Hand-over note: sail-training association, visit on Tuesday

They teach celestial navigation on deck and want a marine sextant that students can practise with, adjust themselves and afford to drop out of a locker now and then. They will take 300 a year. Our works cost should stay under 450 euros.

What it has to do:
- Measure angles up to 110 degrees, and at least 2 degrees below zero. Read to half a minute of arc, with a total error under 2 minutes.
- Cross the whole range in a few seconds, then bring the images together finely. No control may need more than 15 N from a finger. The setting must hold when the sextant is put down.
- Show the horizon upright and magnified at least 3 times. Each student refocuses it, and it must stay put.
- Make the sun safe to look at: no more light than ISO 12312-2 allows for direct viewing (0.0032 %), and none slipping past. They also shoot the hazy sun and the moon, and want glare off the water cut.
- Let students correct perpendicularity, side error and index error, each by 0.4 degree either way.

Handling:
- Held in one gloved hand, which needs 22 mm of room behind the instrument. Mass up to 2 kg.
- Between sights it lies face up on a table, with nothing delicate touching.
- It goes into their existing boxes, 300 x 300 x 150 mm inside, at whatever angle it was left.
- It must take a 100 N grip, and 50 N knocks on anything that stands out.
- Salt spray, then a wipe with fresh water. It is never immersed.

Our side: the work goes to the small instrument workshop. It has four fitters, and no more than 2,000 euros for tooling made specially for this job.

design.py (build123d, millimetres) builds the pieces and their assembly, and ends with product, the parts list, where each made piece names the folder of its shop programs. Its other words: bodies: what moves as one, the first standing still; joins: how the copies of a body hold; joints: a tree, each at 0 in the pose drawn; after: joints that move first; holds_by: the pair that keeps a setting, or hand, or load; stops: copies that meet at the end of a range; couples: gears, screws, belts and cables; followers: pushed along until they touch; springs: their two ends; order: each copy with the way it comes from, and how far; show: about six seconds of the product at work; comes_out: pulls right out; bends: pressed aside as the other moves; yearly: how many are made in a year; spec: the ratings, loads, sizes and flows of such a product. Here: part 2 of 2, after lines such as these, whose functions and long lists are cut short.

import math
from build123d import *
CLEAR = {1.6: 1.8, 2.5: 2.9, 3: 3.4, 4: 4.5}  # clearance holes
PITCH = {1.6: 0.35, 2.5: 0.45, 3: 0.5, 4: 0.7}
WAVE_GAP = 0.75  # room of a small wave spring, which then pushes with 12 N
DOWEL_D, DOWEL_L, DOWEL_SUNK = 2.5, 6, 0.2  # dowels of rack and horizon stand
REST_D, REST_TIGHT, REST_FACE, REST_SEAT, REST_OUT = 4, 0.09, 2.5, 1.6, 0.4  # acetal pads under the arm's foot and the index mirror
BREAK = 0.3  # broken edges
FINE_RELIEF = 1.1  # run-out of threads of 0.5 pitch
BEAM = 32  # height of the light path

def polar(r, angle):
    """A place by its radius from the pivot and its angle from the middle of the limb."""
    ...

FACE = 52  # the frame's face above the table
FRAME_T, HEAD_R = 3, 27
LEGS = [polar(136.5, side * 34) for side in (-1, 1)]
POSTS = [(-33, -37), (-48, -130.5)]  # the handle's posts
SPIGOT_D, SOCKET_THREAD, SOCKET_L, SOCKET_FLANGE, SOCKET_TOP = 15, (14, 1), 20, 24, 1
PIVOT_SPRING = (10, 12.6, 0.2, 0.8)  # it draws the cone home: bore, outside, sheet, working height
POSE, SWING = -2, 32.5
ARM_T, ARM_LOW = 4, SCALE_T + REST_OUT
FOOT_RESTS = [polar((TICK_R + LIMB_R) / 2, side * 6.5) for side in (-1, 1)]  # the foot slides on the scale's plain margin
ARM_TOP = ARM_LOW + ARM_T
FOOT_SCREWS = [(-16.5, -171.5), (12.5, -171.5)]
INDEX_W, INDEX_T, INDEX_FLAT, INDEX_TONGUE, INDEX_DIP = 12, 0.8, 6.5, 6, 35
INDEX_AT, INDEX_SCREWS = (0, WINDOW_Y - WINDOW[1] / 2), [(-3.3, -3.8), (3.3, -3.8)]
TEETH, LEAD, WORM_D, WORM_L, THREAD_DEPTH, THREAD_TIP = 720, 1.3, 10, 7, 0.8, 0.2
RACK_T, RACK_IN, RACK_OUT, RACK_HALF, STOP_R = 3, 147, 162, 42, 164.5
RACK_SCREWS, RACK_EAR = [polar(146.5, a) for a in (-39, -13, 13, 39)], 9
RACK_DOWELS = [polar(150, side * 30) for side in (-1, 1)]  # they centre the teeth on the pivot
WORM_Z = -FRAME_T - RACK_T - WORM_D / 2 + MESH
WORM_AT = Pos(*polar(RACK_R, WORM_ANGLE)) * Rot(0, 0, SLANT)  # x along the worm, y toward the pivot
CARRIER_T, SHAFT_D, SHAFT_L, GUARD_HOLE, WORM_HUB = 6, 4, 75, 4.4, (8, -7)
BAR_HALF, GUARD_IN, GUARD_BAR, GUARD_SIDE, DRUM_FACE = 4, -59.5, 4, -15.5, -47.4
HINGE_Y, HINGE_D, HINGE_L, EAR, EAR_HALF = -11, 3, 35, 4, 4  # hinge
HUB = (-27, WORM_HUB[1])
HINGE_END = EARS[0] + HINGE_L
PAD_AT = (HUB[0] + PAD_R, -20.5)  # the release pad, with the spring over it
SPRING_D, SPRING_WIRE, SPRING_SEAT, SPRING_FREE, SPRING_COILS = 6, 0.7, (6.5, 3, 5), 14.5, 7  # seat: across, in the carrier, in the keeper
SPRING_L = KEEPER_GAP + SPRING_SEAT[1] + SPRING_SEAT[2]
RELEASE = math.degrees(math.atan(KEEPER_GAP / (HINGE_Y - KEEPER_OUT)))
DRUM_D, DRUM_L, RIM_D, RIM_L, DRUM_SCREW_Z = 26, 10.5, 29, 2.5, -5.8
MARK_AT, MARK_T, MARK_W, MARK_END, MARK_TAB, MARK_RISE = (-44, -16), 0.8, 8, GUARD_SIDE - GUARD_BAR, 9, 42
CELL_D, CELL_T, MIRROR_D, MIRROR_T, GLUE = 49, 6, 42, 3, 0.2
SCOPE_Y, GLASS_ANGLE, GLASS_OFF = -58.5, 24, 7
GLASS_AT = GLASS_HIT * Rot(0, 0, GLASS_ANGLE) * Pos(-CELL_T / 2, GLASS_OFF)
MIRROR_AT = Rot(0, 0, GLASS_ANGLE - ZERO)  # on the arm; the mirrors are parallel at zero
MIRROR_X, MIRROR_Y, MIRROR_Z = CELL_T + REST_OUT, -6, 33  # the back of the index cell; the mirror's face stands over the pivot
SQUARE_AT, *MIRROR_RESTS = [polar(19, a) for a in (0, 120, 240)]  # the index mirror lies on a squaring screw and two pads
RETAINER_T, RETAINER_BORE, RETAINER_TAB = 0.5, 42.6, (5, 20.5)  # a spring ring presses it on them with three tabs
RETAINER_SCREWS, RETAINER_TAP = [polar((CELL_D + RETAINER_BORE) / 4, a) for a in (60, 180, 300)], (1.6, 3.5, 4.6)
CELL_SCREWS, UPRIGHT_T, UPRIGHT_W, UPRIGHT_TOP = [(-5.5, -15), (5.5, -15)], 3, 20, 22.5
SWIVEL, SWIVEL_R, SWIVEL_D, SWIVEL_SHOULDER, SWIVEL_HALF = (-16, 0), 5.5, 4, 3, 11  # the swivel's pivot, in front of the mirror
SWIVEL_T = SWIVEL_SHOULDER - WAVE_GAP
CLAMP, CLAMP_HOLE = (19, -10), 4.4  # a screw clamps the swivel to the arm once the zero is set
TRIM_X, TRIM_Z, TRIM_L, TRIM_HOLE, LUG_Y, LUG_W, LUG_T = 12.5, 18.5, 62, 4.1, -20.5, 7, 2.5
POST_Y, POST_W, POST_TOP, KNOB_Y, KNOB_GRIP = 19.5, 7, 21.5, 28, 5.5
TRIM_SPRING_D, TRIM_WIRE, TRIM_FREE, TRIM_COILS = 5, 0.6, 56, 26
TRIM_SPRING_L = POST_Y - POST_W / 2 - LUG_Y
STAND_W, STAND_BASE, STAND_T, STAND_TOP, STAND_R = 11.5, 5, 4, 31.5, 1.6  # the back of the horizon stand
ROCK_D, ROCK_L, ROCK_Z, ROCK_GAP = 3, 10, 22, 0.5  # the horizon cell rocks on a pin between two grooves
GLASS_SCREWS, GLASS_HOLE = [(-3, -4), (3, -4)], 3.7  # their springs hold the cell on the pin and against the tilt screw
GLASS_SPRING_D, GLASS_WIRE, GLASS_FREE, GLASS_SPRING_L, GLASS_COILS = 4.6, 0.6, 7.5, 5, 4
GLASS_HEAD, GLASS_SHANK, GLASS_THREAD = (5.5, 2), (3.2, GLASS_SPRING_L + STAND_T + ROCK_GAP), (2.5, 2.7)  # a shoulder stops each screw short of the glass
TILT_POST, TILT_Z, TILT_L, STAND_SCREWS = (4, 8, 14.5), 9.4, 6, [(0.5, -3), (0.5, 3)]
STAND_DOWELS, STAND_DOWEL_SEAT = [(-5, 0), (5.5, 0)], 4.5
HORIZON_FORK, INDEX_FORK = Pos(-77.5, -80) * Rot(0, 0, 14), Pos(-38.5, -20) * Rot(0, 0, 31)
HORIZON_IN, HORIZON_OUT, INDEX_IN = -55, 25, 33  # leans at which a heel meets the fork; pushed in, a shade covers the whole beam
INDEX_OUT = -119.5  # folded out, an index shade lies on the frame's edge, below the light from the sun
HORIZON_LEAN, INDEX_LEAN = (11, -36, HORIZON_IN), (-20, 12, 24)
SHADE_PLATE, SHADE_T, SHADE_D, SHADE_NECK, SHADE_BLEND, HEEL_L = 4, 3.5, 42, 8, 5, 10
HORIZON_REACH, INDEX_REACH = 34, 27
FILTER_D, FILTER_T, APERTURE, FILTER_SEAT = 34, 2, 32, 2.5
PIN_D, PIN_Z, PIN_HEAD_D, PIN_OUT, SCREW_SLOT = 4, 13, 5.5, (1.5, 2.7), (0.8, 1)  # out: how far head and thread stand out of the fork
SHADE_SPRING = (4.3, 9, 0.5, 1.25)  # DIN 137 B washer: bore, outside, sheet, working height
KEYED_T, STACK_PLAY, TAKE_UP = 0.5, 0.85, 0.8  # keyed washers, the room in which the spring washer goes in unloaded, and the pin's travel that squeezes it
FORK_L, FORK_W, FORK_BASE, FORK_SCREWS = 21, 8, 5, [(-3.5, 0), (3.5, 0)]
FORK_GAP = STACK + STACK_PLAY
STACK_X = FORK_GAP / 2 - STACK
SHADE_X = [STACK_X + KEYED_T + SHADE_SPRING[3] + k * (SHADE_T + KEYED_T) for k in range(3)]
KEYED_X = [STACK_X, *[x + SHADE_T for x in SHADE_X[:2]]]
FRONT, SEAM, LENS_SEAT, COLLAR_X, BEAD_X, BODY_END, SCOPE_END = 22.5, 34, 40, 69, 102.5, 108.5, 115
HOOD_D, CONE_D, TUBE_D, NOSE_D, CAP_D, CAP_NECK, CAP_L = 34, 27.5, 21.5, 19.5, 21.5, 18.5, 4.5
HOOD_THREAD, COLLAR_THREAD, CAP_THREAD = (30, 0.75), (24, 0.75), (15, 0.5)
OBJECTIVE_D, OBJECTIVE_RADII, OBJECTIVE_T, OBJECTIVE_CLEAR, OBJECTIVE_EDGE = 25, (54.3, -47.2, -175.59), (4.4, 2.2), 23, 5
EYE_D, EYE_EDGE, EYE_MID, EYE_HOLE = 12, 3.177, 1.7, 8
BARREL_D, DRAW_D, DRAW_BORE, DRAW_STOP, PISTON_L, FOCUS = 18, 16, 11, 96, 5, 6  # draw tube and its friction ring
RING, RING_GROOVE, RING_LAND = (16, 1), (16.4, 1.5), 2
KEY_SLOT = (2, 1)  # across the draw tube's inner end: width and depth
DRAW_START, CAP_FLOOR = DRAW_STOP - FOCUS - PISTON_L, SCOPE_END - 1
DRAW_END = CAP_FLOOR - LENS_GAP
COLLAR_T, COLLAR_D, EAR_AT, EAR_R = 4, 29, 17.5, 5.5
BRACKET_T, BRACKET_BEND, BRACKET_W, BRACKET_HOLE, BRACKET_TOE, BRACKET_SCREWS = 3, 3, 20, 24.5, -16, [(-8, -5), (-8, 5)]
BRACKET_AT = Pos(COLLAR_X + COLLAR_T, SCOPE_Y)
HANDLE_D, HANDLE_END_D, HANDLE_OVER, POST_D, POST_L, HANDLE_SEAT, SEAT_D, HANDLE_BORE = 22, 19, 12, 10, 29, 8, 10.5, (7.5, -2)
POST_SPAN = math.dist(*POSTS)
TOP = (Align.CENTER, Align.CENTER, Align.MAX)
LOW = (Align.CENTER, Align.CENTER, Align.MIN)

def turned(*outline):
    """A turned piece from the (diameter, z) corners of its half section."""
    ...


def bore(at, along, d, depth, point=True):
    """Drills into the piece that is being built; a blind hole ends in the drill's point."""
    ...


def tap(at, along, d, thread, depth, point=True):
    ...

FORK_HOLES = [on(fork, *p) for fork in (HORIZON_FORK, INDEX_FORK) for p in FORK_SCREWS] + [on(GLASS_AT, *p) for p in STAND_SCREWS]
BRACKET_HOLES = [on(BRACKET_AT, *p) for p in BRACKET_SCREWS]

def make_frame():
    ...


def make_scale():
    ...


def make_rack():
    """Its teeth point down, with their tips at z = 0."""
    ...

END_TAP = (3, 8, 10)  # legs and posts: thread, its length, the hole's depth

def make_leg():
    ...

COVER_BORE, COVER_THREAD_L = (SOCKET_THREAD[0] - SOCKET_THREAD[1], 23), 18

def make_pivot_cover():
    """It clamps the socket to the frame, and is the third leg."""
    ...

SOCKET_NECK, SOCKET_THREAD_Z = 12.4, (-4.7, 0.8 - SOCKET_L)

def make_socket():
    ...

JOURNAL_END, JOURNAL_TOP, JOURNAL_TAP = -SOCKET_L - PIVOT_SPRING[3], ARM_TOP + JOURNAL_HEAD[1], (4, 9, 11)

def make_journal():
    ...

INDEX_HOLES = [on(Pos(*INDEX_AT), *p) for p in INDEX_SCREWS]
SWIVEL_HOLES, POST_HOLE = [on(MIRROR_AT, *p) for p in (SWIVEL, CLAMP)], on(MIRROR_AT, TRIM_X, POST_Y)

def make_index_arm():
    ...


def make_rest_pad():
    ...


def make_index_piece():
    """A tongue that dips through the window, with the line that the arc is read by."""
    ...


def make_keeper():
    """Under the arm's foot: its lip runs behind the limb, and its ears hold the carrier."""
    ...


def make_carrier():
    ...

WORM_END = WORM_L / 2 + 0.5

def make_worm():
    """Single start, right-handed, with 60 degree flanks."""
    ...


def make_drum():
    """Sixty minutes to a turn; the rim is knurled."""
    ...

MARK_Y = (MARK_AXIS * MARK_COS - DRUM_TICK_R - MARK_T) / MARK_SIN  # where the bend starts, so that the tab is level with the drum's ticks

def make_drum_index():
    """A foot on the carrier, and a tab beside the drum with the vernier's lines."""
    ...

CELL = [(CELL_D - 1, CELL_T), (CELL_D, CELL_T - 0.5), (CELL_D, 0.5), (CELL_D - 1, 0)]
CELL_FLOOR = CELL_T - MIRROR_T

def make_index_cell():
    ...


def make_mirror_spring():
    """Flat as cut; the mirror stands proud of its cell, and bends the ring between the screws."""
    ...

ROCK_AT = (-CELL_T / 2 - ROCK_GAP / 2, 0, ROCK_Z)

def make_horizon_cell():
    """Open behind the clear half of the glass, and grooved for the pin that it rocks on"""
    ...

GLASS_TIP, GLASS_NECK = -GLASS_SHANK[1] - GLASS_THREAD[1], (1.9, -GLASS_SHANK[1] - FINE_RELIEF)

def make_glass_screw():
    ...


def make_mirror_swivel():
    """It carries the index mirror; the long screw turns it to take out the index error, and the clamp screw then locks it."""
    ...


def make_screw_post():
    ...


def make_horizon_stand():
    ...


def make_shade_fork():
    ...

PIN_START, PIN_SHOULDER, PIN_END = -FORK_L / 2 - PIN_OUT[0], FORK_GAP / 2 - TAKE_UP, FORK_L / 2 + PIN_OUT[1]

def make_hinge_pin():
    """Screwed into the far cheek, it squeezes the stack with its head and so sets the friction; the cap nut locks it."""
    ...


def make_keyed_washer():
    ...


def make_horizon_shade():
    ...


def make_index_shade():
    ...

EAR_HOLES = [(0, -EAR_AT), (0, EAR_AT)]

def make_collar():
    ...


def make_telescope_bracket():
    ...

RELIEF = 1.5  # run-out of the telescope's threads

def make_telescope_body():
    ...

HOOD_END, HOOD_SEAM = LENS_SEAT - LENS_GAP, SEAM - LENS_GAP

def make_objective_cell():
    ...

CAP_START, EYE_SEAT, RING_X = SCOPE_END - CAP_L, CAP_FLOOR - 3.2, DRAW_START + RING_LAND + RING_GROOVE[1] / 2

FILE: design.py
DRAW = [(CAP_THREAD[0] - 0.7, DRAW_END), (CAP_THREAD[0], DRAW_END - 0.35), (CAP_THREAD[0], CAP_START), (CAP_THREAD[0] - 0.8, CAP_START),
        (CAP_THREAD[0] - 0.8, CAP_START - FINE_RELIEF), (DRAW_D - 0.05, CAP_START - FINE_RELIEF), (DRAW_D - 0.05, DRAW_START + PISTON_L), (BARREL_D - 0.1, DRAW_START + PISTON_L),
        (BARREL_D - 0.1, RING_X + RING_GROOVE[1] / 2), (RING_GROOVE[0], RING_X + RING_GROOVE[1] / 2), (RING_GROOVE[0], RING_X - RING_GROOVE[1] / 2),
        (BARREL_D - 0.1, RING_X - RING_GROOVE[1] / 2), (BARREL_D - 0.1, DRAW_START)]
DRAW_INSIDE = [(DRAW_BORE, DRAW_START), (DRAW_BORE, EYE_SEAT), (EYE_D + 0.1, EYE_SEAT), (EYE_D + 0.1, DRAW_END)]


def make_draw_tube():
    """A flat key, put in from the objective's end, holds it by its slots while the eye cap is screwed tight."""
    with BuildPart() as tube:
        add(turned(*DRAW, *DRAW_INSIDE))
        with Locations((0, 0, DRAW_START)):
            Box(BARREL_D, *KEY_SLOT, align=LOW, mode=Mode.SUBTRACT)
    return tube.part


CAP = [(CAP_NECK - 0.6, CAP_START), (CAP_NECK, CAP_START + BREAK), (CAP_NECK, SCOPE_END - 2.5), (CAP_D - 1, SCOPE_END - 2.5), (CAP_D, SCOPE_END - 2), (CAP_D, SCOPE_END - 0.5), (CAP_D - 1, SCOPE_END)]
CAP_BORE = [(EYE_HOLE, SCOPE_END), (EYE_HOLE, CAP_FLOOR), (CAP_THREAD[0] + 0.2, CAP_FLOOR), (CAP_THREAD[0] + 0.2, CAP_FLOOR - FINE_RELIEF),
            (CAP_THREAD[0], CAP_FLOOR - FINE_RELIEF), (CAP_THREAD[0], CAP_START)]


def make_eye_cap():
    return turned(*CAP, *CAP_BORE)


def make_handle_post():
    with BuildPart() as post:
        Cylinder(POST_D / 2, POST_L, align=TOP)
        chamfer(post.edges().filter_by(GeomType.CIRCLE), BREAK)
        tap((0, 0, 0), (0, 0, -1), *END_TAP)
        tap((0, 0, -POST_L), (0, 0, 1), *END_TAP)
    return post.part


HANDLE_HALF, HANDLE_ROUND = POST_SPAN / 2 + HANDLE_OVER, 4


def handle_plan():
    with BuildSketch(mode=Mode.PRIVATE) as plan:
        with BuildLine():
            side = ThreePointArc((-HANDLE_HALF, HANDLE_END_D / 2), (0, HANDLE_D / 2), (HANDLE_HALF, HANDLE_END_D / 2))
            Polyline(side @ 0, (-HANDLE_HALF, 0), (HANDLE_HALF, 0), side @ 1)
        make_face()
        fillet(plan.vertices().group_by(Axis.Y)[-1], HANDLE_ROUND)
    return plan.sketch


def make_handle():
    with BuildPart() as handle:
        revolve(handle_plan().face(), Axis.X)
        for x in (-POST_SPAN / 2, POST_SPAN / 2):
            bore((x, 0, HANDLE_SEAT), (0, 0, 1), SEAT_D, HANDLE_D)
            bore((x, 0, HANDLE_SEAT), (0, 0, -1), CLEAR[3], HANDLE_D)
            bore((x, 0, HANDLE_BORE[1]), (0, 0, -1), HANDLE_BORE[0], HANDLE_D)
    return handle.part


# Bought parts


def shank(d, start, length):
    return [(d, -start), (d, 0.12 * d - length), (0.76 * d, -length), (0, -length)]


def make_pan_screw(d, length):
    head, high = {1.6: (3.2, 1.3), 2.5: (5, 2.1), 3: (5.6, 2.4), 4: (8, 3.1)}[d]
    with BuildPart() as screw:
        add(turned((0, high), (0.58 * head, high), (head, 0.45 * high), (head, 0), *shank(d, 0, length)))
        with Locations((0, 0, high)), PolarLocations(0, 2, angular_range=180):
            Box(0.5 * head, 0.12 * head, 0.6 * high, align=TOP, mode=Mode.SUBTRACT)
    return screw.part


def hex_socket(z, across, depth):
    add(extrude(Pos(0, 0, z) * Face(Wire.make_polygon([polar(across / math.sqrt(3), 60 * k) for k in range(6)])), depth, dir=(0, 0, -1), mode=Mode.PRIVATE), mode=Mode.SUBTRACT)


def make_sunk_screw(length):
    with BuildPart() as screw:
        add(turned((0, 0), (6.72, 0), *shank(3, 1.86, length)))
        hex_socket(0, 2, 1.1)
    return screw.part


def make_cheese_screw():
    with BuildPart() as screw:
        add(turned((0, 2.6), (6.4, 2.6), (7, 2.3), (7, 0), *shank(4, 0, 8)))
        with Locations((0, 0, 2.6)):
            Box(7, 1.2, 1.1, align=TOP, mode=Mode.SUBTRACT)
    return screw.part


def make_set_screw(length, tip=False):
    with BuildPart() as screw:
        add(turned((0, 0), *(shank(3, 0, length - 0.75)[:-1] + [(1.5, 0.75 - length), (1.5, -length), (0, -length)] if tip else shank(3, 0, length))))
        hex_socket(0, 1.5, 2)
    return screw.part


def make_shoulder_screw():
    top = SWIVEL_SHOULDER + 3
    with BuildPart() as screw:
        add(turned((0, top), (5.4, top), (6, top - BREAK), (6, SWIVEL_SHOULDER), (SWIVEL_D, SWIVEL_SHOULDER), (SWIVEL_D, 0), *shank(3, 0, 4)))
        hex_socket(top, 2, 1.5)
    return screw.part


def make_knob(head, high, length=0):
    """M3, knurled: a thumb screw, or with no length a nut."""
    with BuildPart() as knob:
        add(turned((0, high), (head - 0.6, high), (head, high - BREAK), (head, high - 2.2), (head - 0.6, high - 2.5), (head / 2, high - 2.5), (head / 2, 0),
                   *(shank(3, 0, length) if length else [(0, 0)])))
        with Locations((0, 0, high)), PolarLocations(head / 2, 2 * head):
            Box(0.6, 0.6, 2.5, rotation=(0, 0, 45), align=TOP, mode=Mode.SUBTRACT)
        if not length:
            Hole(3 / 2)
    return knob.part


def make_nut(d, top=0, dome=False):
    """A plain nut; up to its top it has a nylon insert or a dome."""
    across, high = {3: (5.5, 2.4), 4: (7, 3.2)}[d]
    with BuildPart() as nut:
        with BuildSketch():
            RegularPolygon(across / 2, 6, major_radius=False)
        extrude(amount=high)
        if top:
            Cylinder(2.6, top, align=LOW)
            fillet(nut.edges().sort_by(Axis.Z)[-1], 2.4 if dome else 0.4)
        bore((0, 0, 0), (0, 0, 1), d, 3.6 if dome else max(top, high), point=False)
    return nut.part


def make_wave_washer(inner, outer, sheet, high):
    wave = (high - sheet) / 2
    rims = [Edge.make_spline([(*polar(d / 2, a), wave + wave * math.cos(math.radians(3 * a))) for a in range(0, 360, 10)], periodic=True) for d in (inner, outer)]
    with BuildPart() as washer:
        extrude(Face.make_surface_from_curves(*rims), sheet, dir=(0, 0, 1))
    return washer.part


def make_ring(inner, outer, length):
    return turned((inner, 0), (outer, 0), (outer, length), (inner, length))


def make_dowel(d, length):
    return turned((0, 0), (0.8 * d, 0), (d, 0.1 * d), (d, length - 0.1 * d), (0.8 * d, length), (0, length))


def make_o_ring():
    with BuildPart() as ring:
        Torus(sum(RING) / 2, RING[1] / 2)
    return ring.part


def make_half_glass(keep):
    with BuildPart() as glass:
        Cylinder(MIRROR_D / 2, MIRROR_T, align=LOW)
        split(bisect_by=Plane.XZ, keep=keep)
    return glass.part


def make_lens(d, low, low_r, top, top_r):
    """Two round faces by their heights on the axis and their radii; a radius above 0 is centred below."""
    sag = lambda r, y: r - math.copysign(math.sqrt(r * r - y * y), r)
    with BuildPart() as lens:
        with BuildSketch(Plane.XZ):
            with BuildLine():
                a, b = [ThreePointArc(*[(y, z - sag(r, y)) for y in (0, d / 4, d / 2)]) for z, r in ((low, low_r), (top, top_r))]
                Line(a @ 0, b @ 0)
                Line(a @ 1, b @ 1)
            make_face()
        revolve(axis=Axis.Z)
    return lens.part


def make_objective(crown):
    back = OBJECTIVE_RADII[2] + math.sqrt(OBJECTIVE_RADII[2] ** 2 - OBJECTIVE_CLEAR**2 / 4)
    cement = (back + OBJECTIVE_T[1], OBJECTIVE_RADII[1])
    faces = (*cement, cement[0] + OBJECTIVE_T[0], OBJECTIVE_RADII[0]) if crown else (back, OBJECTIVE_RADII[2], *cement)
    return make_lens(OBJECTIVE_D, *faces)


def make_eye_lens():
    with BuildPart() as lens:
        with BuildSketch(Plane.XZ):
            with BuildLine():
                hollow = TangentArc((0, EYE_MID), (EYE_D / 2, EYE_EDGE), tangent=(1, 0))
                Polyline(hollow @ 0, (0, 0), (EYE_D / 2, 0), hollow @ 1)
            make_face()
        revolve(axis=Axis.Z)
    return lens.part


# Places
ALONG_X, BACK_X, ALONG_Y, DOWN = Location(Plane.YZ), Location(Plane((0, 0, 0), (0, -1, 0), (-1, 0, 0))), Rot(-90, 0, 0), Rot(180, 0, 0)
FRAME = Pos(0, 0, FACE)
UNDER = FRAME * Pos(0, 0, -FRAME_T)
ARM = FRAME * Rot(0, 0, POSE)
CARRIER = ARM * Pos(0, 0, WORM_Z) * WORM_AT
SPINDLE = CARRIER * Rot(0, -90, 0) * Rot(180, 0, 0)

DRUM_AT = SPINDLE * Pos(0, 0, DRUM_FACE - WAVE_GAP)
MIRROR = ARM * MIRROR_AT
INDEX_CELL = MIRROR * Pos(MIRROR_X, MIRROR_Y, MIRROR_Z) * BACK_X
MIRROR_BACK = INDEX_CELL * Pos(0, 0, CELL_FLOOR + REST_OUT)
SQUARE = MIRROR_BACK * Pos(*SQUARE_AT, -6) * DOWN
CLAMP_AT = MIRROR * Pos(*CLAMP, ARM_TOP + SWIVEL_T)
TRIM = MIRROR * Pos(TRIM_X, 0, TRIM_Z) * ALONG_Y
STAND = FRAME * GLASS_AT
HORIZON_CELL = STAND * Pos(-CELL_T / 2, 0, BEAM) * ALONG_X
STAND_BACK = HORIZON_CELL * Pos(0, 0, -ROCK_GAP - STAND_T)
GLASS_SPRINGS = [STAND_BACK * Pos(*p) * DOWN for p in GLASS_SCREWS]
TILT = STAND * Pos(CELL_T / 2 + TILT_L, 0, TILT_Z) * ALONG_X
HINGES = [FRAME * fork * Pos(0, 0, PIN_Z) * ALONG_X for fork in (HORIZON_FORK, INDEX_FORK)]
SHADES = [hinge * Pos(0, 0, x) * Rot(0, 0, lean) for hinge, leans in zip(HINGES, (HORIZON_LEAN, INDEX_LEAN)) for x, lean in zip(SHADE_X, leans)]

FILTERS = [shade * Pos(0, reach, SHADE_T - FILTER_SEAT) for shade, reach in zip(SHADES, 3 * [HORIZON_REACH] + 3 * [INDEX_REACH])]
SCOPE = FRAME * Pos(0, SCOPE_Y, BEAM) * ALONG_X
HANDLE = UNDER * Pos(*(Vector(POSTS[0]) + Vector(POSTS[1])) / 2) * Pos(0, 0, -POST_L - HANDLE_SEAT) * Rot(0, 0, Vector(1, 0).get_signed_angle(Vector(POSTS[0]) - Vector(POSTS[1]), Vector(0, 0, 1)))
GRIPS = [HANDLE * Pos(x, 0, HANDLE_BORE[1]) * DOWN for x in (-POST_SPAN / 2, POST_SPAN / 2)]

if __name__ == "__main__":
    leg, post, fork, pin, keyed = make_leg(), make_handle_post(), make_shade_fork(), make_hinge_pin(), make_keyed_washer()
    round_shade, tab_shade, tint = make_horizon_shade(), make_index_shade(), make_ring(0, FILTER_D, FILTER_T)
    wave, sunk, washer = make_ring(4.6, 5.8, WAVE_GAP), make_sunk_screw(8), make_ring(3.2, 7, 0.5)
    dowel, rest = make_dowel(DOWEL_D, DOWEL_L), make_rest_pad()
    assembly = Compound(children=[
        FRAME * make_frame(),  # Frame-1
        FRAME * make_scale(),  # Scale-1
        UNDER * Pos(0, 0, -RACK_T) * make_rack(),  # Rack-1
        *[UNDER * Pos(*p, -RACK_T) * DOWN * washer for p in RACK_SCREWS],  # Rack washer
        *[UNDER * Pos(*p, -RACK_T - 0.5) * DOWN * make_pan_screw(3, 6) for p in RACK_SCREWS],  # Rack screw
        *[FRAME * Pos(*p, -DOWEL_SUNK - DOWEL_L) * dowel for p in RACK_DOWELS],  # Dowel
        *[STAND * Pos(*p, DOWEL_SUNK - FRAME_T) * dowel for p in STAND_DOWELS],  # Dowel
        *[UNDER * Pos(*p) * leg for p in LEGS],  # Leg
        *[FRAME * Pos(*p) * sunk for p in LEGS],  # Leg screw
        FRAME * make_socket(),  # Socket-1
        UNDER * make_pivot_cover(),  # Pivot cover-1
        *[UNDER * Pos(*p) * post for p in POSTS],  # Handle post
        *[FRAME * Pos(*p) * sunk for p in POSTS],  # Post screw
        HANDLE * make_handle(),  # Handle-1
        *[grip * washer for grip in GRIPS],  # Handle washer
        *[grip * Pos(0, 0, 0.5) * make_pan_screw(3, 16) for grip in GRIPS],  # Handle screw
        ARM * Pos(0, 0, ARM_LOW) * make_index_arm(),  # Index arm-1
        *[ARM * Pos(*p, ARM_LOW) * DOWN * rest for p in FOOT_RESTS],  # Rest pad
        ARM * make_journal(),  # Journal-1
        ARM * Pos(0, 0, JOURNAL_END) * make_wave_washer(*PIVOT_SPRING),  # Pivot spring-1
        ARM * Pos(0, 0, JOURNAL_END) * DOWN * make_ring(4.3, 12, 1),  # Pivot washer-1
        ARM * Pos(0, 0, JOURNAL_END - 1) * DOWN * make_pan_screw(4, 8),  # Pivot screw-1
        ARM * Pos(*INDEX_AT, ARM_TOP) * make_index_piece(),  # Index piece-1
        *[ARM * Pos(*p, ARM_TOP + INDEX_T) * make_pan_screw(1.6, 4) for p in INDEX_HOLES],  # Index screw
        ARM * make_keeper(),  # Keeper-1
        *[ARM * Pos(*p, ARM_TOP) * make_cheese_screw() for p in FOOT_SCREWS],  # Foot screw
        CARRIER * Pos(HINGE_END, HINGE_Y) * BACK_X * make_dowel(HINGE_D, HINGE_L),  # Carrier pin-1
        CARRIER * Pos(HUB[0], HINGE_Y) * BACK_X * wave,  # Wave spring-1
        CARRIER * make_carrier(),  # Carrier-1
        CARRIER * Pos(*PAD_AT, CARRIER_T / 2 - SPRING_SEAT[1]) * make_ring(SPRING_D - 2 * SPRING_WIRE, SPRING_D, SPRING_L),  # Worm spring-1
        CARRIER * Pos(MARK_AT[0], MARK_Y, CARRIER_T / 2) * make_drum_index(),  # Drum index-1
        CARRIER * Pos(*MARK_AT, CARRIER_T / 2 + MARK_T) * make_pan_screw(2.5, 5),  # Drum index screw-1
        SPINDLE * make_worm(),  # Worm-1
        SPINDLE * Pos(0, 0, WORM_END + 1 - SHAFT_L) * make_dowel(SHAFT_D, SHAFT_L),  # Worm shaft-1
        DRUM_AT * make_drum(),  # Drum-1
        DRUM_AT * Pos(-SHAFT_D / 2 - 10, 0, DRUM_SCREW_Z) * BACK_X * make_set_screw(10),  # Drum screw-1
        DRUM_AT * wave,  # Wave spring-2
        MIRROR * make_mirror_swivel(),  # Mirror swivel-1
        MIRROR * Pos(*SWIVEL, ARM_TOP + SWIVEL_T) * wave,  # Wave spring-3
        MIRROR * Pos(*SWIVEL, ARM_TOP) * make_shoulder_screw(),  # Swivel screw-1
        CLAMP_AT * washer,  # Clamp washer-1
        CLAMP_AT * Pos(0, 0, 0.5) * make_pan_screw(3, 6),  # Clamp screw-1
        INDEX_CELL * make_index_cell(),  # Index cell-1
        *[INDEX_CELL * Pos(*p, -UPRIGHT_T) * DOWN * make_sunk_screw(6) for p in CELL_SCREWS],  # Cell screw
        *[INDEX_CELL * Pos(*p, CELL_FLOOR) * rest for p in MIRROR_RESTS],  # Rest pad
        SQUARE * make_set_screw(6, tip=True),  # Squaring screw-1
        MIRROR_BACK * make_ring(0, MIRROR_D, MIRROR_T),  # Index mirror-1
        INDEX_CELL * Pos(0, 0, CELL_T) * make_mirror_spring(),  # Mirror spring-1
        *[INDEX_CELL * Pos(*p, CELL_T + RETAINER_T) * make_pan_screw(1.6, 3) for p in RETAINER_SCREWS],  # Retainer screw
        MIRROR * Pos(TRIM_X, POST_Y, ARM_TOP) * make_screw_post(),  # Screw post-1
        ARM * Pos(*POST_HOLE, ARM_LOW) * DOWN * sunk,  # Post screw-3
        TRIM * Pos(0, 0, KNOB_Y + KNOB_GRIP) * turned((0, 0), *shank(3, 0, TRIM_L)),  # Trim screw-1
        TRIM * Pos(0, 0, KNOB_Y) * make_knob(12, 7.5),  # Trim knob-1
        TRIM * Pos(0, 0, LUG_Y) * make_ring(TRIM_SPRING_D - 2 * TRIM_WIRE, TRIM_SPRING_D, TRIM_SPRING_L),  # Trim spring-1
        TRIM * Pos(0, 0, LUG_Y - LUG_T) * DOWN * make_nut(3, 4),  # Trim nut-1
        STAND * make_horizon_stand(),  # Horizon stand-1
        HORIZON_CELL * make_horizon_cell(),  # Horizon cell-1
        HORIZON_CELL * Pos(0, 0, CELL_FLOOR) * make_half_glass(Keep.TOP),  # Horizon glass silvered-1
        HORIZON_CELL * Pos(0, 0, CELL_FLOOR) * make_half_glass(Keep.BOTTOM),  # Horizon glass clear-1
        STAND * Pos(*ROCK_AT) * ALONG_Y * Pos(0, 0, -ROCK_L / 2) * make_dowel(ROCK_D, ROCK_L),  # Rocker pin-1
        *[place * make_ring(GLASS_SPRING_D - 2 * GLASS_WIRE, GLASS_SPRING_D, GLASS_SPRING_L) for place in GLASS_SPRINGS],  # Glass spring
        *[place * Pos(0, 0, GLASS_SPRING_L) * make_glass_screw() for place in GLASS_SPRINGS],  # Glass screw
        TILT * make_knob(8, 3, TILT_L),  # Tilt screw-1
        *[FRAME * place * fork for place in (HORIZON_FORK, INDEX_FORK)],  # Shade fork
        *[UNDER * Pos(*p) * DOWN * make_pan_screw(3, 6) for p in FORK_HOLES],  # Base screw
        *[hinge * pin for hinge in HINGES],  # Hinge pin
        *[hinge * Pos(0, 0, FORK_L / 2) * make_nut(3, 6, dome=True) for hinge in HINGES],  # Hinge nut
        *[hinge * Pos(0, 0, STACK_X + KEYED_T) * make_wave_washer(*SHADE_SPRING) for hinge in HINGES],  # Shade spring washer
        *[hinge * Pos(0, 0, x) * keyed for hinge in HINGES for x in KEYED_X],  # Keyed washer
        *[place * round_shade for place in SHADES[:3]],  # Horizon shade
        *[place * tab_shade for place in SHADES[3:]],  # Index shade
        FILTERS[0] * tint,  # Olive filter-1
        FILTERS[1] * tint,  # Orange filter-1
        FILTERS[2] * tint,  # Wine filter-1
        FILTERS[3] * tint,  # Moon filter-1
        FILTERS[4] * tint,  # Haze filter-1
        FILTERS[5] * tint,  # Sun filter-1
        FRAME * BRACKET_AT * make_telescope_bracket(),  # Telescope bracket-1
        *[FRAME * Pos(*p, BRACKET_T) * make_pan_screw(4, 10) for p in BRACKET_HOLES],  # Bracket screw
        *[UNDER * Pos(*p) * DOWN * make_nut(4) for p in BRACKET_HOLES],  # Bracket nut
        SCOPE * Pos(0, 0, COLLAR_X) * make_collar(),  # Collar-1
        *[SCOPE * Pos(*p, COLLAR_X + COLLAR_T + BRACKET_T) * make_pan_screw(3, 6) for p in EAR_HOLES],  # Collar screw
        SCOPE * make_telescope_body(),  # Telescope body-1
        SCOPE * make_objective_cell(),  # Objective cell-1
        SCOPE * Pos(0, 0, LENS_SEAT) * DOWN * make_objective(crown=False),  # Objective flint-1
        SCOPE * Pos(0, 0, LENS_SEAT) * DOWN * make_objective(crown=True),  # Objective crown-1
        SCOPE * make_draw_tube(),  # Draw tube-1
        SCOPE * Pos(0, 0, RING_X) * make_o_ring(),  # Friction ring-1
        SCOPE * Pos(0, 0, EYE_SEAT) * make_eye_lens(),  # Eye lens-1
        SCOPE * make_eye_cap(),  # Eye cap-1
    ])


PAINT, BLACKENED, BRIGHT = "#15171c paint", "blackened brass", "stainless steel"


def made(folder, material, finish=PAINT, **more):
    return {"folder": folder, "material": material, "finish": finish, **more}


def bought(name, finish=BRIGHT, **more):
    return {"bought": name, "finish": finish, **more}


def thread(male, size, start, end):
    return {"male": male, "d": size[0], "pitch": size[1], "from": [0, 0, start], "to": [0, 0, end]}


def glass(name, finish, grams):
    return bought(name, finish, material="glass", grams=grams)


def screw(name, d, length, grams, finish=BRIGHT):
    return bought(name, finish, material="stainless steel 303", grams=grams, threads=[thread(True, (d, PITCH[d]), 0, -length)])


def spot(place, *point):
    return list((place * Pos(*point)).position)


def way(place, *direction):
    return list(Vector(*spot(place, *direction)) - place.position)


def copies(name, *numbers):
    return [f"{name}-{k}" for k in numbers]


def put(names, source=None, travel=30):
    return {"put": names.split(", ") if isinstance(names, str) else names, **({"from": source, "travel": travel} if source else {})}


def group(name, *steps):
    return {"group": name, "steps": list(steps)}


UP, BELOW, EYEWARD, FORWARD = [0, 0, 1], [0, 0, -1], [1, 0, 0], [-1, 0, 0]
SHADE_NAMES = copies("Horizon shade", 1, 2, 3) + copies("Index shade", 1, 2, 3)
FILTER_NAMES = ["Olive filter-1", "Orange filter-1", "Wine filter-1", "Moon filter-1", "Haze filter-1", "Sun filter-1"]
SHADE_JOINTS = [name.lower().replace("-", " ") for name in SHADE_NAMES]
SHADE_PADS = ["Shade spring washer-1", *copies("Keyed washer", 2, 3), "Shade spring washer-2", *copies("Keyed washer", 5, 6)]
SHADE_RANGES = [[end - lean for end in ends] for ends, leans in (((HORIZON_IN, HORIZON_OUT), HORIZON_LEAN), ((INDEX_OUT, INDEX_IN), INDEX_LEAN)) for lean in leans]
SHADE_STOPS = [("Shade fork-1", "Shade fork-1"), ("Frame-1", "Shade fork-2")]
RETAINER_NAMES = copies("Retainer screw", 1, 2, 3)
GLASS_SCREW_NAMES = copies("Glass screw", 1, 2)
HORIZON_GLASS = ["Horizon glass silvered-1", "Horizon glass clear-1"]
TRIM_RANGE = math.degrees((CLAMP_HOLE - 3) / 2 / math.dist(SWIVEL, CLAMP))  # where the swivel meets its clamp screw
SQUARE_Y = MIRROR_RESTS[0][1]
SQUARE_ENDS = [math.degrees(math.atan(REST_OUT / (rim - rest))) for rim, rest in ((-MIRROR_D / 2, -SQUARE_Y), (MIRROR_D / 2, -SQUARE_Y))]  # where the mirror meets the cell's floor
SQUARE_TURNS = [-(REST_OUT + CELL_FLOOR + UPRIGHT_T) * 360 / PITCH[3], -SQUARE_ENDS[0] * (SQUARE_Y - SQUARE_AT[1]) * math.tau / PITCH[3]]
TILT_ENDS = [math.degrees(math.atan(ROCK_GAP / (ROCK_Z - z))) for z in (STAND_TOP, BEAM - CELL[3][0] / 2)]  # where the cell meets the stand
TRIM_TURNS = [(POST_Y + POST_W / 2 - KNOB_Y) * 360 / PITCH[3], TRIM_RANGE * (TRIM_X - SWIVEL[0]) * math.tau / PITCH[3]]
TILT_TURNS = [(CELL_T / 2 - TILT_POST[1]) * 360 / PITCH[3], TILT_ENDS[1] * (ROCK_Z - TILT_Z) * math.tau / PITCH[3]]
ARM_RANGE = [-SWING - POSE, SWING - POSE]


def shade_steps(k):
    """The stack of hinge k, built in its fork."""
    hinge, first = HINGES[k - 1], 3 * k - 3
    steps = [put(f"Shade fork-{k}"), put(f"Keyed washer-{first + 1}", UP, 70)]
    for i in range(first, first + 3):
        steps += [group(SHADE_JOINTS[i], put(SHADE_NAMES[i]), put(FILTER_NAMES[i], way(hinge, 0, 0, 1), 10)), put(SHADE_PADS[i], UP, 70), put("@" + SHADE_JOINTS[i], UP, 70)]
    return [group(f"shades {k}", *steps, put(f"Hinge pin-{k}", way(hinge, 0, 0, -1)), put(f"Hinge nut-{k}", way(hinge, 0, 0, 1), 10)),
            put(f"@shades {k}", UP, 70), put(copies("Base screw", 2 * k - 1, 2 * k), BELOW, 10)]


product = {
    "name": "Marine sextant",
    "yearly": 300,
    "pieces": {
        "Frame": made("frame", "brass C260"),
        "Scale": made("scale", "stainless steel 316", BRIGHT),
        "Rack": made("rack", "brass C260", "brass"),
        "Leg": made("leg", "brass C360"),

        "Socket": made("socket", "brass C360", "brass", threads=[thread(True, SOCKET_THREAD, *SOCKET_THREAD_Z)]),
        "Pivot cover": made("pivot_cover", "brass C360", threads=[thread(False, SOCKET_THREAD, 0, -COVER_THREAD_L)]),
        "Handle post": made("handle_post", "brass C360"),
        "Handle": made("handle", "walnut", "walnut"),
        "Index arm": made("index_arm", "brass C260"),
        "Journal": made("journal", "phosphor bronze", "bronze"),
        "Rest pad": made("rest_pad", "acetal (POM)", "white plastic"),
        "Index piece": made("index_piece", "brass C260", "brass"),
        "Keeper": made("keeper", "brass C360"),
        "Carrier": made("carrier", "brass C360"),
        "Worm spring": made("worm_spring", "stainless steel 316", BRIGHT),
        "Drum index": made("drum_index", "stainless steel 304", BRIGHT),

        "Worm": made("worm", "stainless steel 316", BRIGHT),
        "Drum": made("drum", "brass C360", "nickel"),
        "Mirror swivel": made("mirror_swivel", "brass C360"),
        "Index cell": made("index_cell", "brass C360"),
        "Mirror spring": made("mirror_spring", "stainless spring steel 301", BRIGHT, flexible=True),
        "Screw post": made("screw_post", "brass C360", "nickel", threads=[{**thread(False, (3, PITCH[3]), 0, 0), "from": [0, -POST_W / 2, TRIM_Z - ARM_TOP], "to": [0, POST_W / 2, TRIM_Z - ARM_TOP]}]),
        "Trim spring": made("trim_spring", "stainless steel 316", BRIGHT),
        "Horizon stand": made("horizon_stand", "brass C360"),
        "Glass spring": made("glass_spring", "stainless steel 316", BRIGHT),
        "Glass screw": made("glass_screw", "stainless steel 303", BRIGHT, threads=[thread(True, (GLASS_THREAD[0], PITCH[2.5]), GLASS_NECK[1], GLASS_TIP)]),
        "Horizon cell": made("horizon_cell", "brass C360", threads=[{**thread(False, (GLASS_THREAD[0], PITCH[2.5]), 0, 0), "from": [*p, 0], "to": [*p, CELL_FLOOR]} for p in GLASS_SCREWS]),
        "Shade fork": made("shade_fork", "brass C360", threads=[{**thread(False, (3, PITCH[3]), 0, 0), "from": [FORK_GAP / 2, 0, PIN_Z], "to": [FORK_L / 2, 0, PIN_Z]}]),
        "Hinge pin": made("hinge_pin", "brass C360", BLACKENED, threads=[thread(True, (3, PITCH[3]), PIN_SHOULDER + FINE_RELIEF, PIN_END)]),
        "Keyed washer": made("keyed_washer", "stainless steel 304", BRIGHT),
        "Horizon shade": made("horizon_shade", "brass C260"),
        "Index shade": made("index_shade", "brass C260"),
        "Telescope bracket": made("telescope_bracket", "brass C260"),
        "Collar": made("collar", "brass C260", threads=[thread(False, COLLAR_THREAD, 0, COLLAR_T)]),
        "Telescope body": made("telescope_body", "brass C360", threads=[thread(True, COLLAR_THREAD, COLLAR_X + RELIEF, COLLAR_X + 5), thread(False, HOOD_THREAD, SEAM, LENS_SEAT - RELIEF)]),
        "Objective cell": made("objective_cell", "brass C360", threads=[thread(True, HOOD_THREAD, HOOD_SEAM + RELIEF, HOOD_END)]),
        "Draw tube": made("draw_tube", "brass C360", BLACKENED, threads=[thread(True, CAP_THREAD, CAP_START, DRAW_END)]),
        "Eye cap": made("eye_cap", "brass C360", threads=[thread(False, CAP_THREAD, CAP_START, CAP_FLOOR - FINE_RELIEF)]),
        "Rack washer": bought("ISO7089 M3"),
        "Rack screw": bought("ISO7045 M3x6"),
        "Dowel": bought(f"ISO2338 {DOWEL_D}x{DOWEL_L}"),
        "Leg screw": bought("ISO10642 M3x8"),
        "Post screw": bought("ISO10642 M3x8", PAINT),
        "Handle washer": bought("ISO7089 M3"),
        "Handle screw": bought("ISO7045 M3x16"),
        "Pivot washer": bought("large washer ISO7093 M4, 12 x 1, stainless", material="stainless steel 304", grams=0.8),
        "Pivot spring": bought("wave spring washer 12.6 x 10 x 0.2, stainless, 15 N", material="stainless spring steel 301", grams=0.07, flexible=True),
        "Pivot screw": bought("ISO7045 M4x8"),
        "Index screw": bought("ISO7045 M1.6x4"),
        "Foot screw": screw("slotted cheese head screw ISO1207 M4 x 8", 4, 8, 1.4),
        "Carrier pin": bought(f"ISO2338 {HINGE_D}x{HINGE_L}"),
        "Drum index screw": bought("ISO7045 M2.5x5"),
        "Worm shaft": bought(f"ISO2338 {SHAFT_D}x{SHAFT_L}"),
        "Drum screw": bought("ISO4026 M3x10"),
        "Wave spring": bought("multi-turn wave spring for bore 6 and shaft 4, free 1.5, 12 N at 0.75", material="stainless spring steel 301", grams=0.03, flexible=True),
        "Shade spring washer": bought("wave spring washer DIN137 B 4.3 x 9 x 0.5, for M4, stainless", material="stainless spring steel 301", grams=0.19, flexible=True),
        "Swivel screw": screw("precision shoulder screw 4 x 3, M3 x 4, head 6 x 3, stainless", 3, 4, 1.4, PAINT),
        "Clamp washer": bought("ISO7089 M3", PAINT),
        "Clamp screw": bought("ISO7045 M3x6", PAINT),
        "Cell screw": bought("ISO10642 M3x6", PAINT),
        "Squaring screw": screw("set screw with nylon tip M3 x 6, socket 1.5, stainless", 3, 5.25, 0.2, PAINT),  # drawn in one with its tip
        "Retainer screw": bought("ISO7045 M1.6x3", PAINT),
        "Rocker pin": bought(f"ISO2338 {ROCK_D}x{ROCK_L}"),
        "Trim screw": bought(f"ROD M3x{TRIM_L}"),
        "Trim knob": bought("high knurled nut DIN466 M3, 12 x 7.5", material="stainless steel 303", grams=3, threads=[thread(False, (3, PITCH[3]), 0, 7.5)]),
        "Trim nut": bought("ISO10511 M3"),
        "Tilt screw": screw(f"knurled thumb screw M3 x {TILT_L}, head 8 x 3", 3, TILT_L, 1.3, PAINT),
        "Base screw": bought("ISO7045 M3x6"),
        "Hinge nut": bought("DIN1587 M3", "brass"),
        "Bracket screw": bought("ISO7045 M4x10", PAINT),
        "Bracket nut": bought("ISO4032 M4"),
        "Collar screw": bought("ISO7045 M3x6", PAINT),
        "Friction ring": bought("ORING 16x1", "black rubber"),
        "Index mirror": glass("round mirror 42 x 3, silvered glass", "chrome", 10),
        # The horizon glass is one disc, silvered on its lower half; it is drawn as two halves
        "Horizon glass silvered": glass("horizon glass 42 x 3, half silvered", "chrome", 5),
        "Horizon glass clear": glass("horizon glass 42 x 3, half silvered", "clear glass", 5),
        "Olive filter": glass("filter glass 34 x 2, olive", "#5a4a22 tinted", 4.5),
        "Orange filter": glass("filter glass 34 x 2, orange", "#d8401a tinted", 4.5),
        "Wine filter": glass("filter glass 34 x 2, dark red", "#6a2436 tinted", 4.5),
        "Moon filter": glass("filter glass 34 x 2, optical density 1", "#a85a6a tinted", 4.5),
        "Haze filter": glass("filter glass 34 x 2, optical density at least 4.5, solar", "#752a3a tinted", 4.5),
        "Sun filter": glass("filter glass 34 x 2, optical density 5, solar", "#6e2434 tinted", 4.5),
        # The objective is one cemented doublet, drawn as its two glasses
        "Objective flint": glass("achromatic doublet 25 mm, f 100 mm, coated 400-700 nm", "clear glass", 3.95),
        "Objective crown": glass("achromatic doublet 25 mm, f 100 mm, coated 400-700 nm", "clear glass", 3.49),
        "Eye lens": glass("singlet lens 12 mm, plano-concave, f -25 mm, glass", "clear glass", 0.69),
    },
    "bodies": {
        "frame": ["Frame-1"],
        "arm": ["Index arm-1", *copies("Rest pad", 1, 2), "Journal-1", "Pivot spring-1", "Pivot washer-1", "Pivot screw-1", "Index piece-1", *copies("Index screw", 1, 2), "Keeper-1", *copies("Foot screw", 1, 2),
                "Carrier pin-1", "Wave spring-1", "Worm spring-1", "Swivel screw-1", "Wave spring-3", "Clamp washer-1", "Screw post-1", "Post screw-3", "Trim spring-1"],
        "carrier": ["Carrier-1", "Drum index-1", "Drum index screw-1"],
        "spindle": ["Worm-1", "Worm shaft-1", "Drum-1", "Drum screw-1", "Wave spring-2"],
        "swivel": ["Mirror swivel-1", "Index cell-1", *copies("Cell screw", 1, 2), *copies("Rest pad", 3, 4), "Mirror spring-1", *RETAINER_NAMES],
        "index mirror": ["Index mirror-1"],
        "squaring screw": ["Squaring screw-1"],
        "clamp screw": ["Clamp screw-1"],
        "trim screw": ["Trim screw-1", "Trim knob-1", "Trim nut-1"],
        "horizon glass": ["Horizon cell-1", *HORIZON_GLASS, "Rocker pin-1", *GLASS_SCREW_NAMES],
        "tilt screw": ["Tilt screw-1"],
        "eyepiece": ["Draw tube-1", "Friction ring-1", "Eye lens-1", "Eye cap-1"],
        **{joint: [shade, tint] for joint, shade, tint in zip(SHADE_JOINTS, SHADE_NAMES, FILTER_NAMES)},
    },
    "joins": [["Scale-1", "Frame-1", "glue"], ["Socket-1", "Frame-1", "press"], ["Journal-1", "Index arm-1", "press"], ["Carrier pin-1", "Keeper-1", "press"], ["Worm-1", "Worm shaft-1", "press"],
              *[[f"Dowel-{k}", seat, "press"] for k, seat in enumerate(2 * ["Rack-1"] + 2 * ["Horizon stand-1"], 1)],
              *[[f"Rest pad-{k}", seat, "press"] for k, seat in enumerate(2 * ["Index arm-1"] + 2 * ["Index cell-1"], 1)],
              *[[half, "Horizon cell-1", "glue"] for half in HORIZON_GLASS], *[[tint, shade, "glue"] for tint, shade in zip(FILTER_NAMES, SHADE_NAMES)],
              ["Trim knob-1", "Trim screw-1", "glue"]],  # the last is a thread with threadlocker
    "joints": [
        {"name": "swing", "type": "hinge", "on": "frame", "moves": "arm", "at": spot(FRAME, 0, 0, -SOCKET_L / 2), "axis": UP, "range": ARM_RANGE, "holds_by": ["Worm-1", "Rack-1"]},
        {"name": "release", "type": "hinge", "on": "arm", "moves": "carrier", "at": spot(CARRIER, PAD_AT[0], HINGE_Y), "axis": way(CARRIER, -1, 0), "range": [0, RELEASE]},
        {"name": "drum", "type": "hinge", "on": "carrier", "moves": "spindle", "at": spot(CARRIER, PAD_AT[0], 0), "axis": way(CARRIER, 1, 0), "range": [TEETH * end for end in ARM_RANGE]},
        {"name": "clamp", "type": "screw", "on": "arm", "moves": "clamp screw", "at": spot(CLAMP_AT, 0, 0), "axis": UP, "pitch": PITCH[3], "range": [0, ARM_T * 360 / PITCH[3]], "comes_out": True},
        {"name": "trim screw", "type": "screw", "on": "arm", "moves": "trim screw", "at": spot(TRIM, 0, 0, POST_Y), "axis": way(TRIM, 0, 0, 1), "pitch": PITCH[3], "range": TRIM_TURNS, "after": {"clamp": 90}},
        {"name": "trim", "type": "hinge", "on": "arm", "moves": "swivel", "at": spot(MIRROR, *SWIVEL, ARM_TOP), "axis": UP, "range": [-TRIM_RANGE, TRIM_RANGE], "after": {"clamp": 90},
         "holds_by": ["Clamp washer-1", "Mirror swivel-1"]},
        {"name": "squaring screw", "type": "screw", "on": "swivel", "moves": "squaring screw", "at": spot(SQUARE, 0, 0), "axis": way(SQUARE, 0, 0, -1), "pitch": PITCH[3], "range": SQUARE_TURNS, "comes_out": True},
        {"name": "square", "type": "hinge", "on": "swivel", "moves": "index mirror", "at": spot(MIRROR_BACK, 0, SQUARE_Y), "axis": way(MIRROR_BACK, 1, 0), "range": SQUARE_ENDS},
        {"name": "tilt screw", "type": "screw", "on": "frame", "moves": "tilt screw", "at": spot(TILT, 0, 0), "axis": way(TILT, 0, 0, -1), "pitch": PITCH[3], "range": TILT_TURNS, "comes_out": True},
        {"name": "tilt", "type": "hinge", "on": "frame", "moves": "horizon glass", "at": spot(STAND, *ROCK_AT), "axis": way(STAND, 0, 1), "range": TILT_ENDS},
        {"name": "focus", "type": "slide", "on": "frame", "moves": "eyepiece", "at": spot(SCOPE, 0, 0, DRAW_STOP), "axis": EYEWARD, "range": [BODY_END - CAP_START, FOCUS], "holds_by": ["Friction ring-1", "Telescope body-1"]},
        *[{"name": joint, "type": "hinge", "on": "frame", "moves": joint, "at": spot(place, 0, 0, SHADE_T / 2), "axis": way(place, 0, 0, 1), "range": ends, "holds_by": [pad, shade]}
          for joint, shade, pad, place, ends in zip(SHADE_JOINTS, SHADE_NAMES, SHADE_PADS, SHADES, SHADE_RANGES)],
    ],
    "stops": [*[{"joint": "swing", "at": end, "between": ["Keeper-1", "Rack-1"]} for end in ARM_RANGE],
              {"joint": "release", "at": 0, "between": ["Worm-1", "Rack-1"]}, {"joint": "release", "at": RELEASE, "between": ["Carrier-1", "Keeper-1"]},
              *[{"joint": "tilt", "at": end, "between": ["Horizon cell-1", "Horizon stand-1"]} for end in TILT_ENDS],
              *[{"joint": "square", "at": end, "between": ["Index mirror-1", "Index cell-1"]} for end in SQUARE_ENDS],
              *[{"joint": "trim", "at": end, "between": ["Mirror swivel-1", "Clamp screw-1"]} for end in (-TRIM_RANGE, TRIM_RANGE)],
              *[{"joint": SHADE_JOINTS[k], "at": end, "between": [SHADE_NAMES[k], stop]} for k in range(6) for end, stop in zip(SHADE_RANGES[k], SHADE_STOPS[k // 3])],
              {"joint": "trim screw", "at": TRIM_TURNS[0], "between": ["Trim knob-1", "Screw post-1"]},
              {"joint": "focus", "at": BODY_END - CAP_START, "between": ["Eye cap-1", "Telescope body-1"]}, {"joint": "focus", "at": FOCUS, "between": ["Draw tube-1", "Telescope body-1"]}],
    # The couple holds only while the worm is in mesh: released, the arm is swung by hand and the drum stands still
    "couples": [{"follows": "swing", "drive": "drum", "ratio": 1 / TEETH, "between": ["Rack-1", "Worm-1"]}],
    "followers": [{"joint": "trim", "between": ["Mirror swivel-1", "Trim nut-1"], "toward": -1}, {"joint": "square", "between": ["Index mirror-1", "Squaring screw-1"], "toward": 1},
                  {"joint": "tilt", "between": ["Horizon cell-1", "Tilt screw-1"], "toward": -1}],
    "bends": [["Mirror spring-1", "Index mirror-1"]],
    "springs": [{"copy": "Worm spring-1", "from": ["carrier", spot(CARRIER, *PAD_AT, CARRIER_T / 2 - SPRING_SEAT[1])], "to": ["arm", spot(CARRIER, *PAD_AT, CARRIER_T / 2 - SPRING_SEAT[1] + SPRING_L)]},
                {"copy": "Trim spring-1", "from": ["swivel", spot(TRIM, 0, 0, LUG_Y)], "to": ["arm", spot(TRIM, 0, 0, LUG_Y + TRIM_SPRING_L)]},
                *[{"copy": f"Glass spring-{k}", "from": ["frame", spot(place, 0, 0)], "to": ["horizon glass", spot(place, 0, 0, GLASS_SPRING_L)]} for k, place in enumerate(GLASS_SPRINGS, 1)]],
    "order": [
        put("Frame-1"), put("Scale-1", UP), group("rack", put("Rack-1"), put(copies("Dowel", 1, 2), UP)), put("@rack", BELOW),
        put(copies("Rack washer", 1, 2, 3, 4), BELOW), put(copies("Rack screw", 1, 2, 3, 4), BELOW),
        put(copies("Leg", 1, 2) + copies("Handle post", 1, 2), BELOW), put(copies("Leg screw", 1, 2) + copies("Post screw", 1, 2), UP), put("Socket-1", UP),
        group("arm", put("Index arm-1"), put("Journal-1", UP), put("Screw post-1, Index piece-1", UP), put("Post screw-3, Rest pad-1, Rest pad-2", BELOW), put(copies("Index screw", 1, 2), UP)),
        put("@arm", UP, 40), put("Pivot spring-1", BELOW), put("Pivot washer-1", BELOW), put("Pivot screw-1", BELOW), put("Pivot cover-1", BELOW),
        group("micrometer", put("Carrier-1"), put("Drum-1", UP), put("Wave spring-2", UP),
              group("worm", put("Worm shaft-1"), put("Worm-1", way(CARRIER, 1, 0), 15)), put("@worm", way(CARRIER, 1, 0), SHAFT_L), put("Drum screw-1", way(DRUM_AT, -1, 0), 15),
              put("Drum index-1, Worm spring-1", UP), put("Drum index screw-1", UP), put("Keeper-1", UP), put("Wave spring-1", BELOW), put("Carrier pin-1", way(CARRIER, 1, 0), 40)),
        put("@micrometer", BELOW), put(copies("Foot screw", 1, 2), UP),
        group("index mirror", put("Index cell-1"), put(copies("Rest pad", 3, 4), way(MIRROR, -1, 0)), put("Mirror swivel-1", way(MIRROR, 1, 0)), put(copies("Cell screw", 1, 2), way(MIRROR, 1, 0)),
              put("Squaring screw-1", way(MIRROR, 1, 0)), put("Index mirror-1", way(MIRROR, -1, 0)), put("Mirror spring-1", way(MIRROR, -1, 0)), put(RETAINER_NAMES, way(MIRROR, -1, 0))),
        put("@index mirror", UP), put("Wave spring-3, Clamp washer-1", UP), put("Swivel screw-1, Clamp screw-1", UP), put("Trim spring-1", way(MIRROR, 1, 0, 1)),
        group("trim screw", put("Trim screw-1"), put("Trim knob-1", way(TRIM, 0, 0, 1), 10)), put("@trim screw", way(TRIM, 0, 0, 1), 60), put("Trim nut-1", way(TRIM, 0, 0, -1), 10),
        group("horizon glass", put("Horizon cell-1"), put(HORIZON_GLASS, way(STAND, 1, 0)), put("Rocker pin-1", way(STAND, -1, 0))),
        group("horizon stand", put("Horizon stand-1"), put(copies("Dowel", 3, 4), BELOW), put("@horizon glass", way(STAND, 0, 1), 40), put(copies("Glass spring", 1, 2), way(STAND, -1, 0)),
              put(GLASS_SCREW_NAMES, way(STAND, -1, 0)), put("Tilt screw-1", way(STAND, 1, 0))),
        put("@horizon stand", UP, 60), put(copies("Base screw", 5, 6), BELOW, 10),
        put("Telescope bracket-1", UP), put(copies("Bracket screw", 1, 2), UP, 15), put(copies("Bracket nut", 1, 2), BELOW, 10),
        group("telescope", put("Telescope body-1"), put("Collar-1", EYEWARD, 45),
              group("draw tube", put("Draw tube-1"), put("Friction ring-1", FORWARD, 10)), put("@draw tube", FORWARD, 90), put("Eye lens-1", EYEWARD), put("Eye cap-1", EYEWARD),
              group("objective", put("Objective cell-1"), put("Objective crown-1, Objective flint-1", EYEWARD)), put("@objective", FORWARD)),
        put("@telescope", FORWARD, 45), put(copies("Collar screw", 1, 2), EYEWARD, 10),
        *shade_steps(1), *shade_steps(2),
        put("Handle-1", BELOW), put(copies("Handle washer", 1, 2), BELOW), put(copies("Handle screw", 1, 2), BELOW),
    ],
    "show": [{"move": {"horizon shade 1": SHADE_RANGES[0][0], "index shade 1": SHADE_RANGES[3][1], "index shade 3": SHADE_RANGES[5][1], "focus": 3}, "seconds": 1}, {"move": {"release": RELEASE}, "seconds": 0.4},
             {"move": {"drum": 32 * TEETH}, "seconds": 1.4}, {"move": {"drum": -15 * TEETH}, "seconds": 1.6}, {"move": {"release": 0}, "seconds": 0.4},
             {"move": {"drum": -14 * TEETH}, "seconds": 1.5, "steady": True}],

    "spec": {"work": [{"drive": "drum", "by": "finger", "out": "swing", "travel": 2 * SWING}],
             "loads": [{"on": "Handle-1", "newtons": 100, "way": way(HANDLE, 0, 1)},  # a firm hand, then knocks on what stands out
                       {"on": "Horizon cell-1", "newtons": 50, "way": way(STAND, -1, 0), "at": spot(HORIZON_CELL, 0, CELL_D / 2 - 1, CELL_T)},
                       {"on": "Index cell-1", "newtons": 50, "way": way(MIRROR, 1, 0), "at": spot(MIRROR, MIRROR_X - CELL_T, MIRROR_Y, MIRROR_Z + CELL_D / 2 - 1)},
                       {"on": "Telescope body-1", "newtons": 50, "way": BELOW, "at": spot(SCOPE, 0, HOOD_D / 2, SEAM + 1)}]},
}
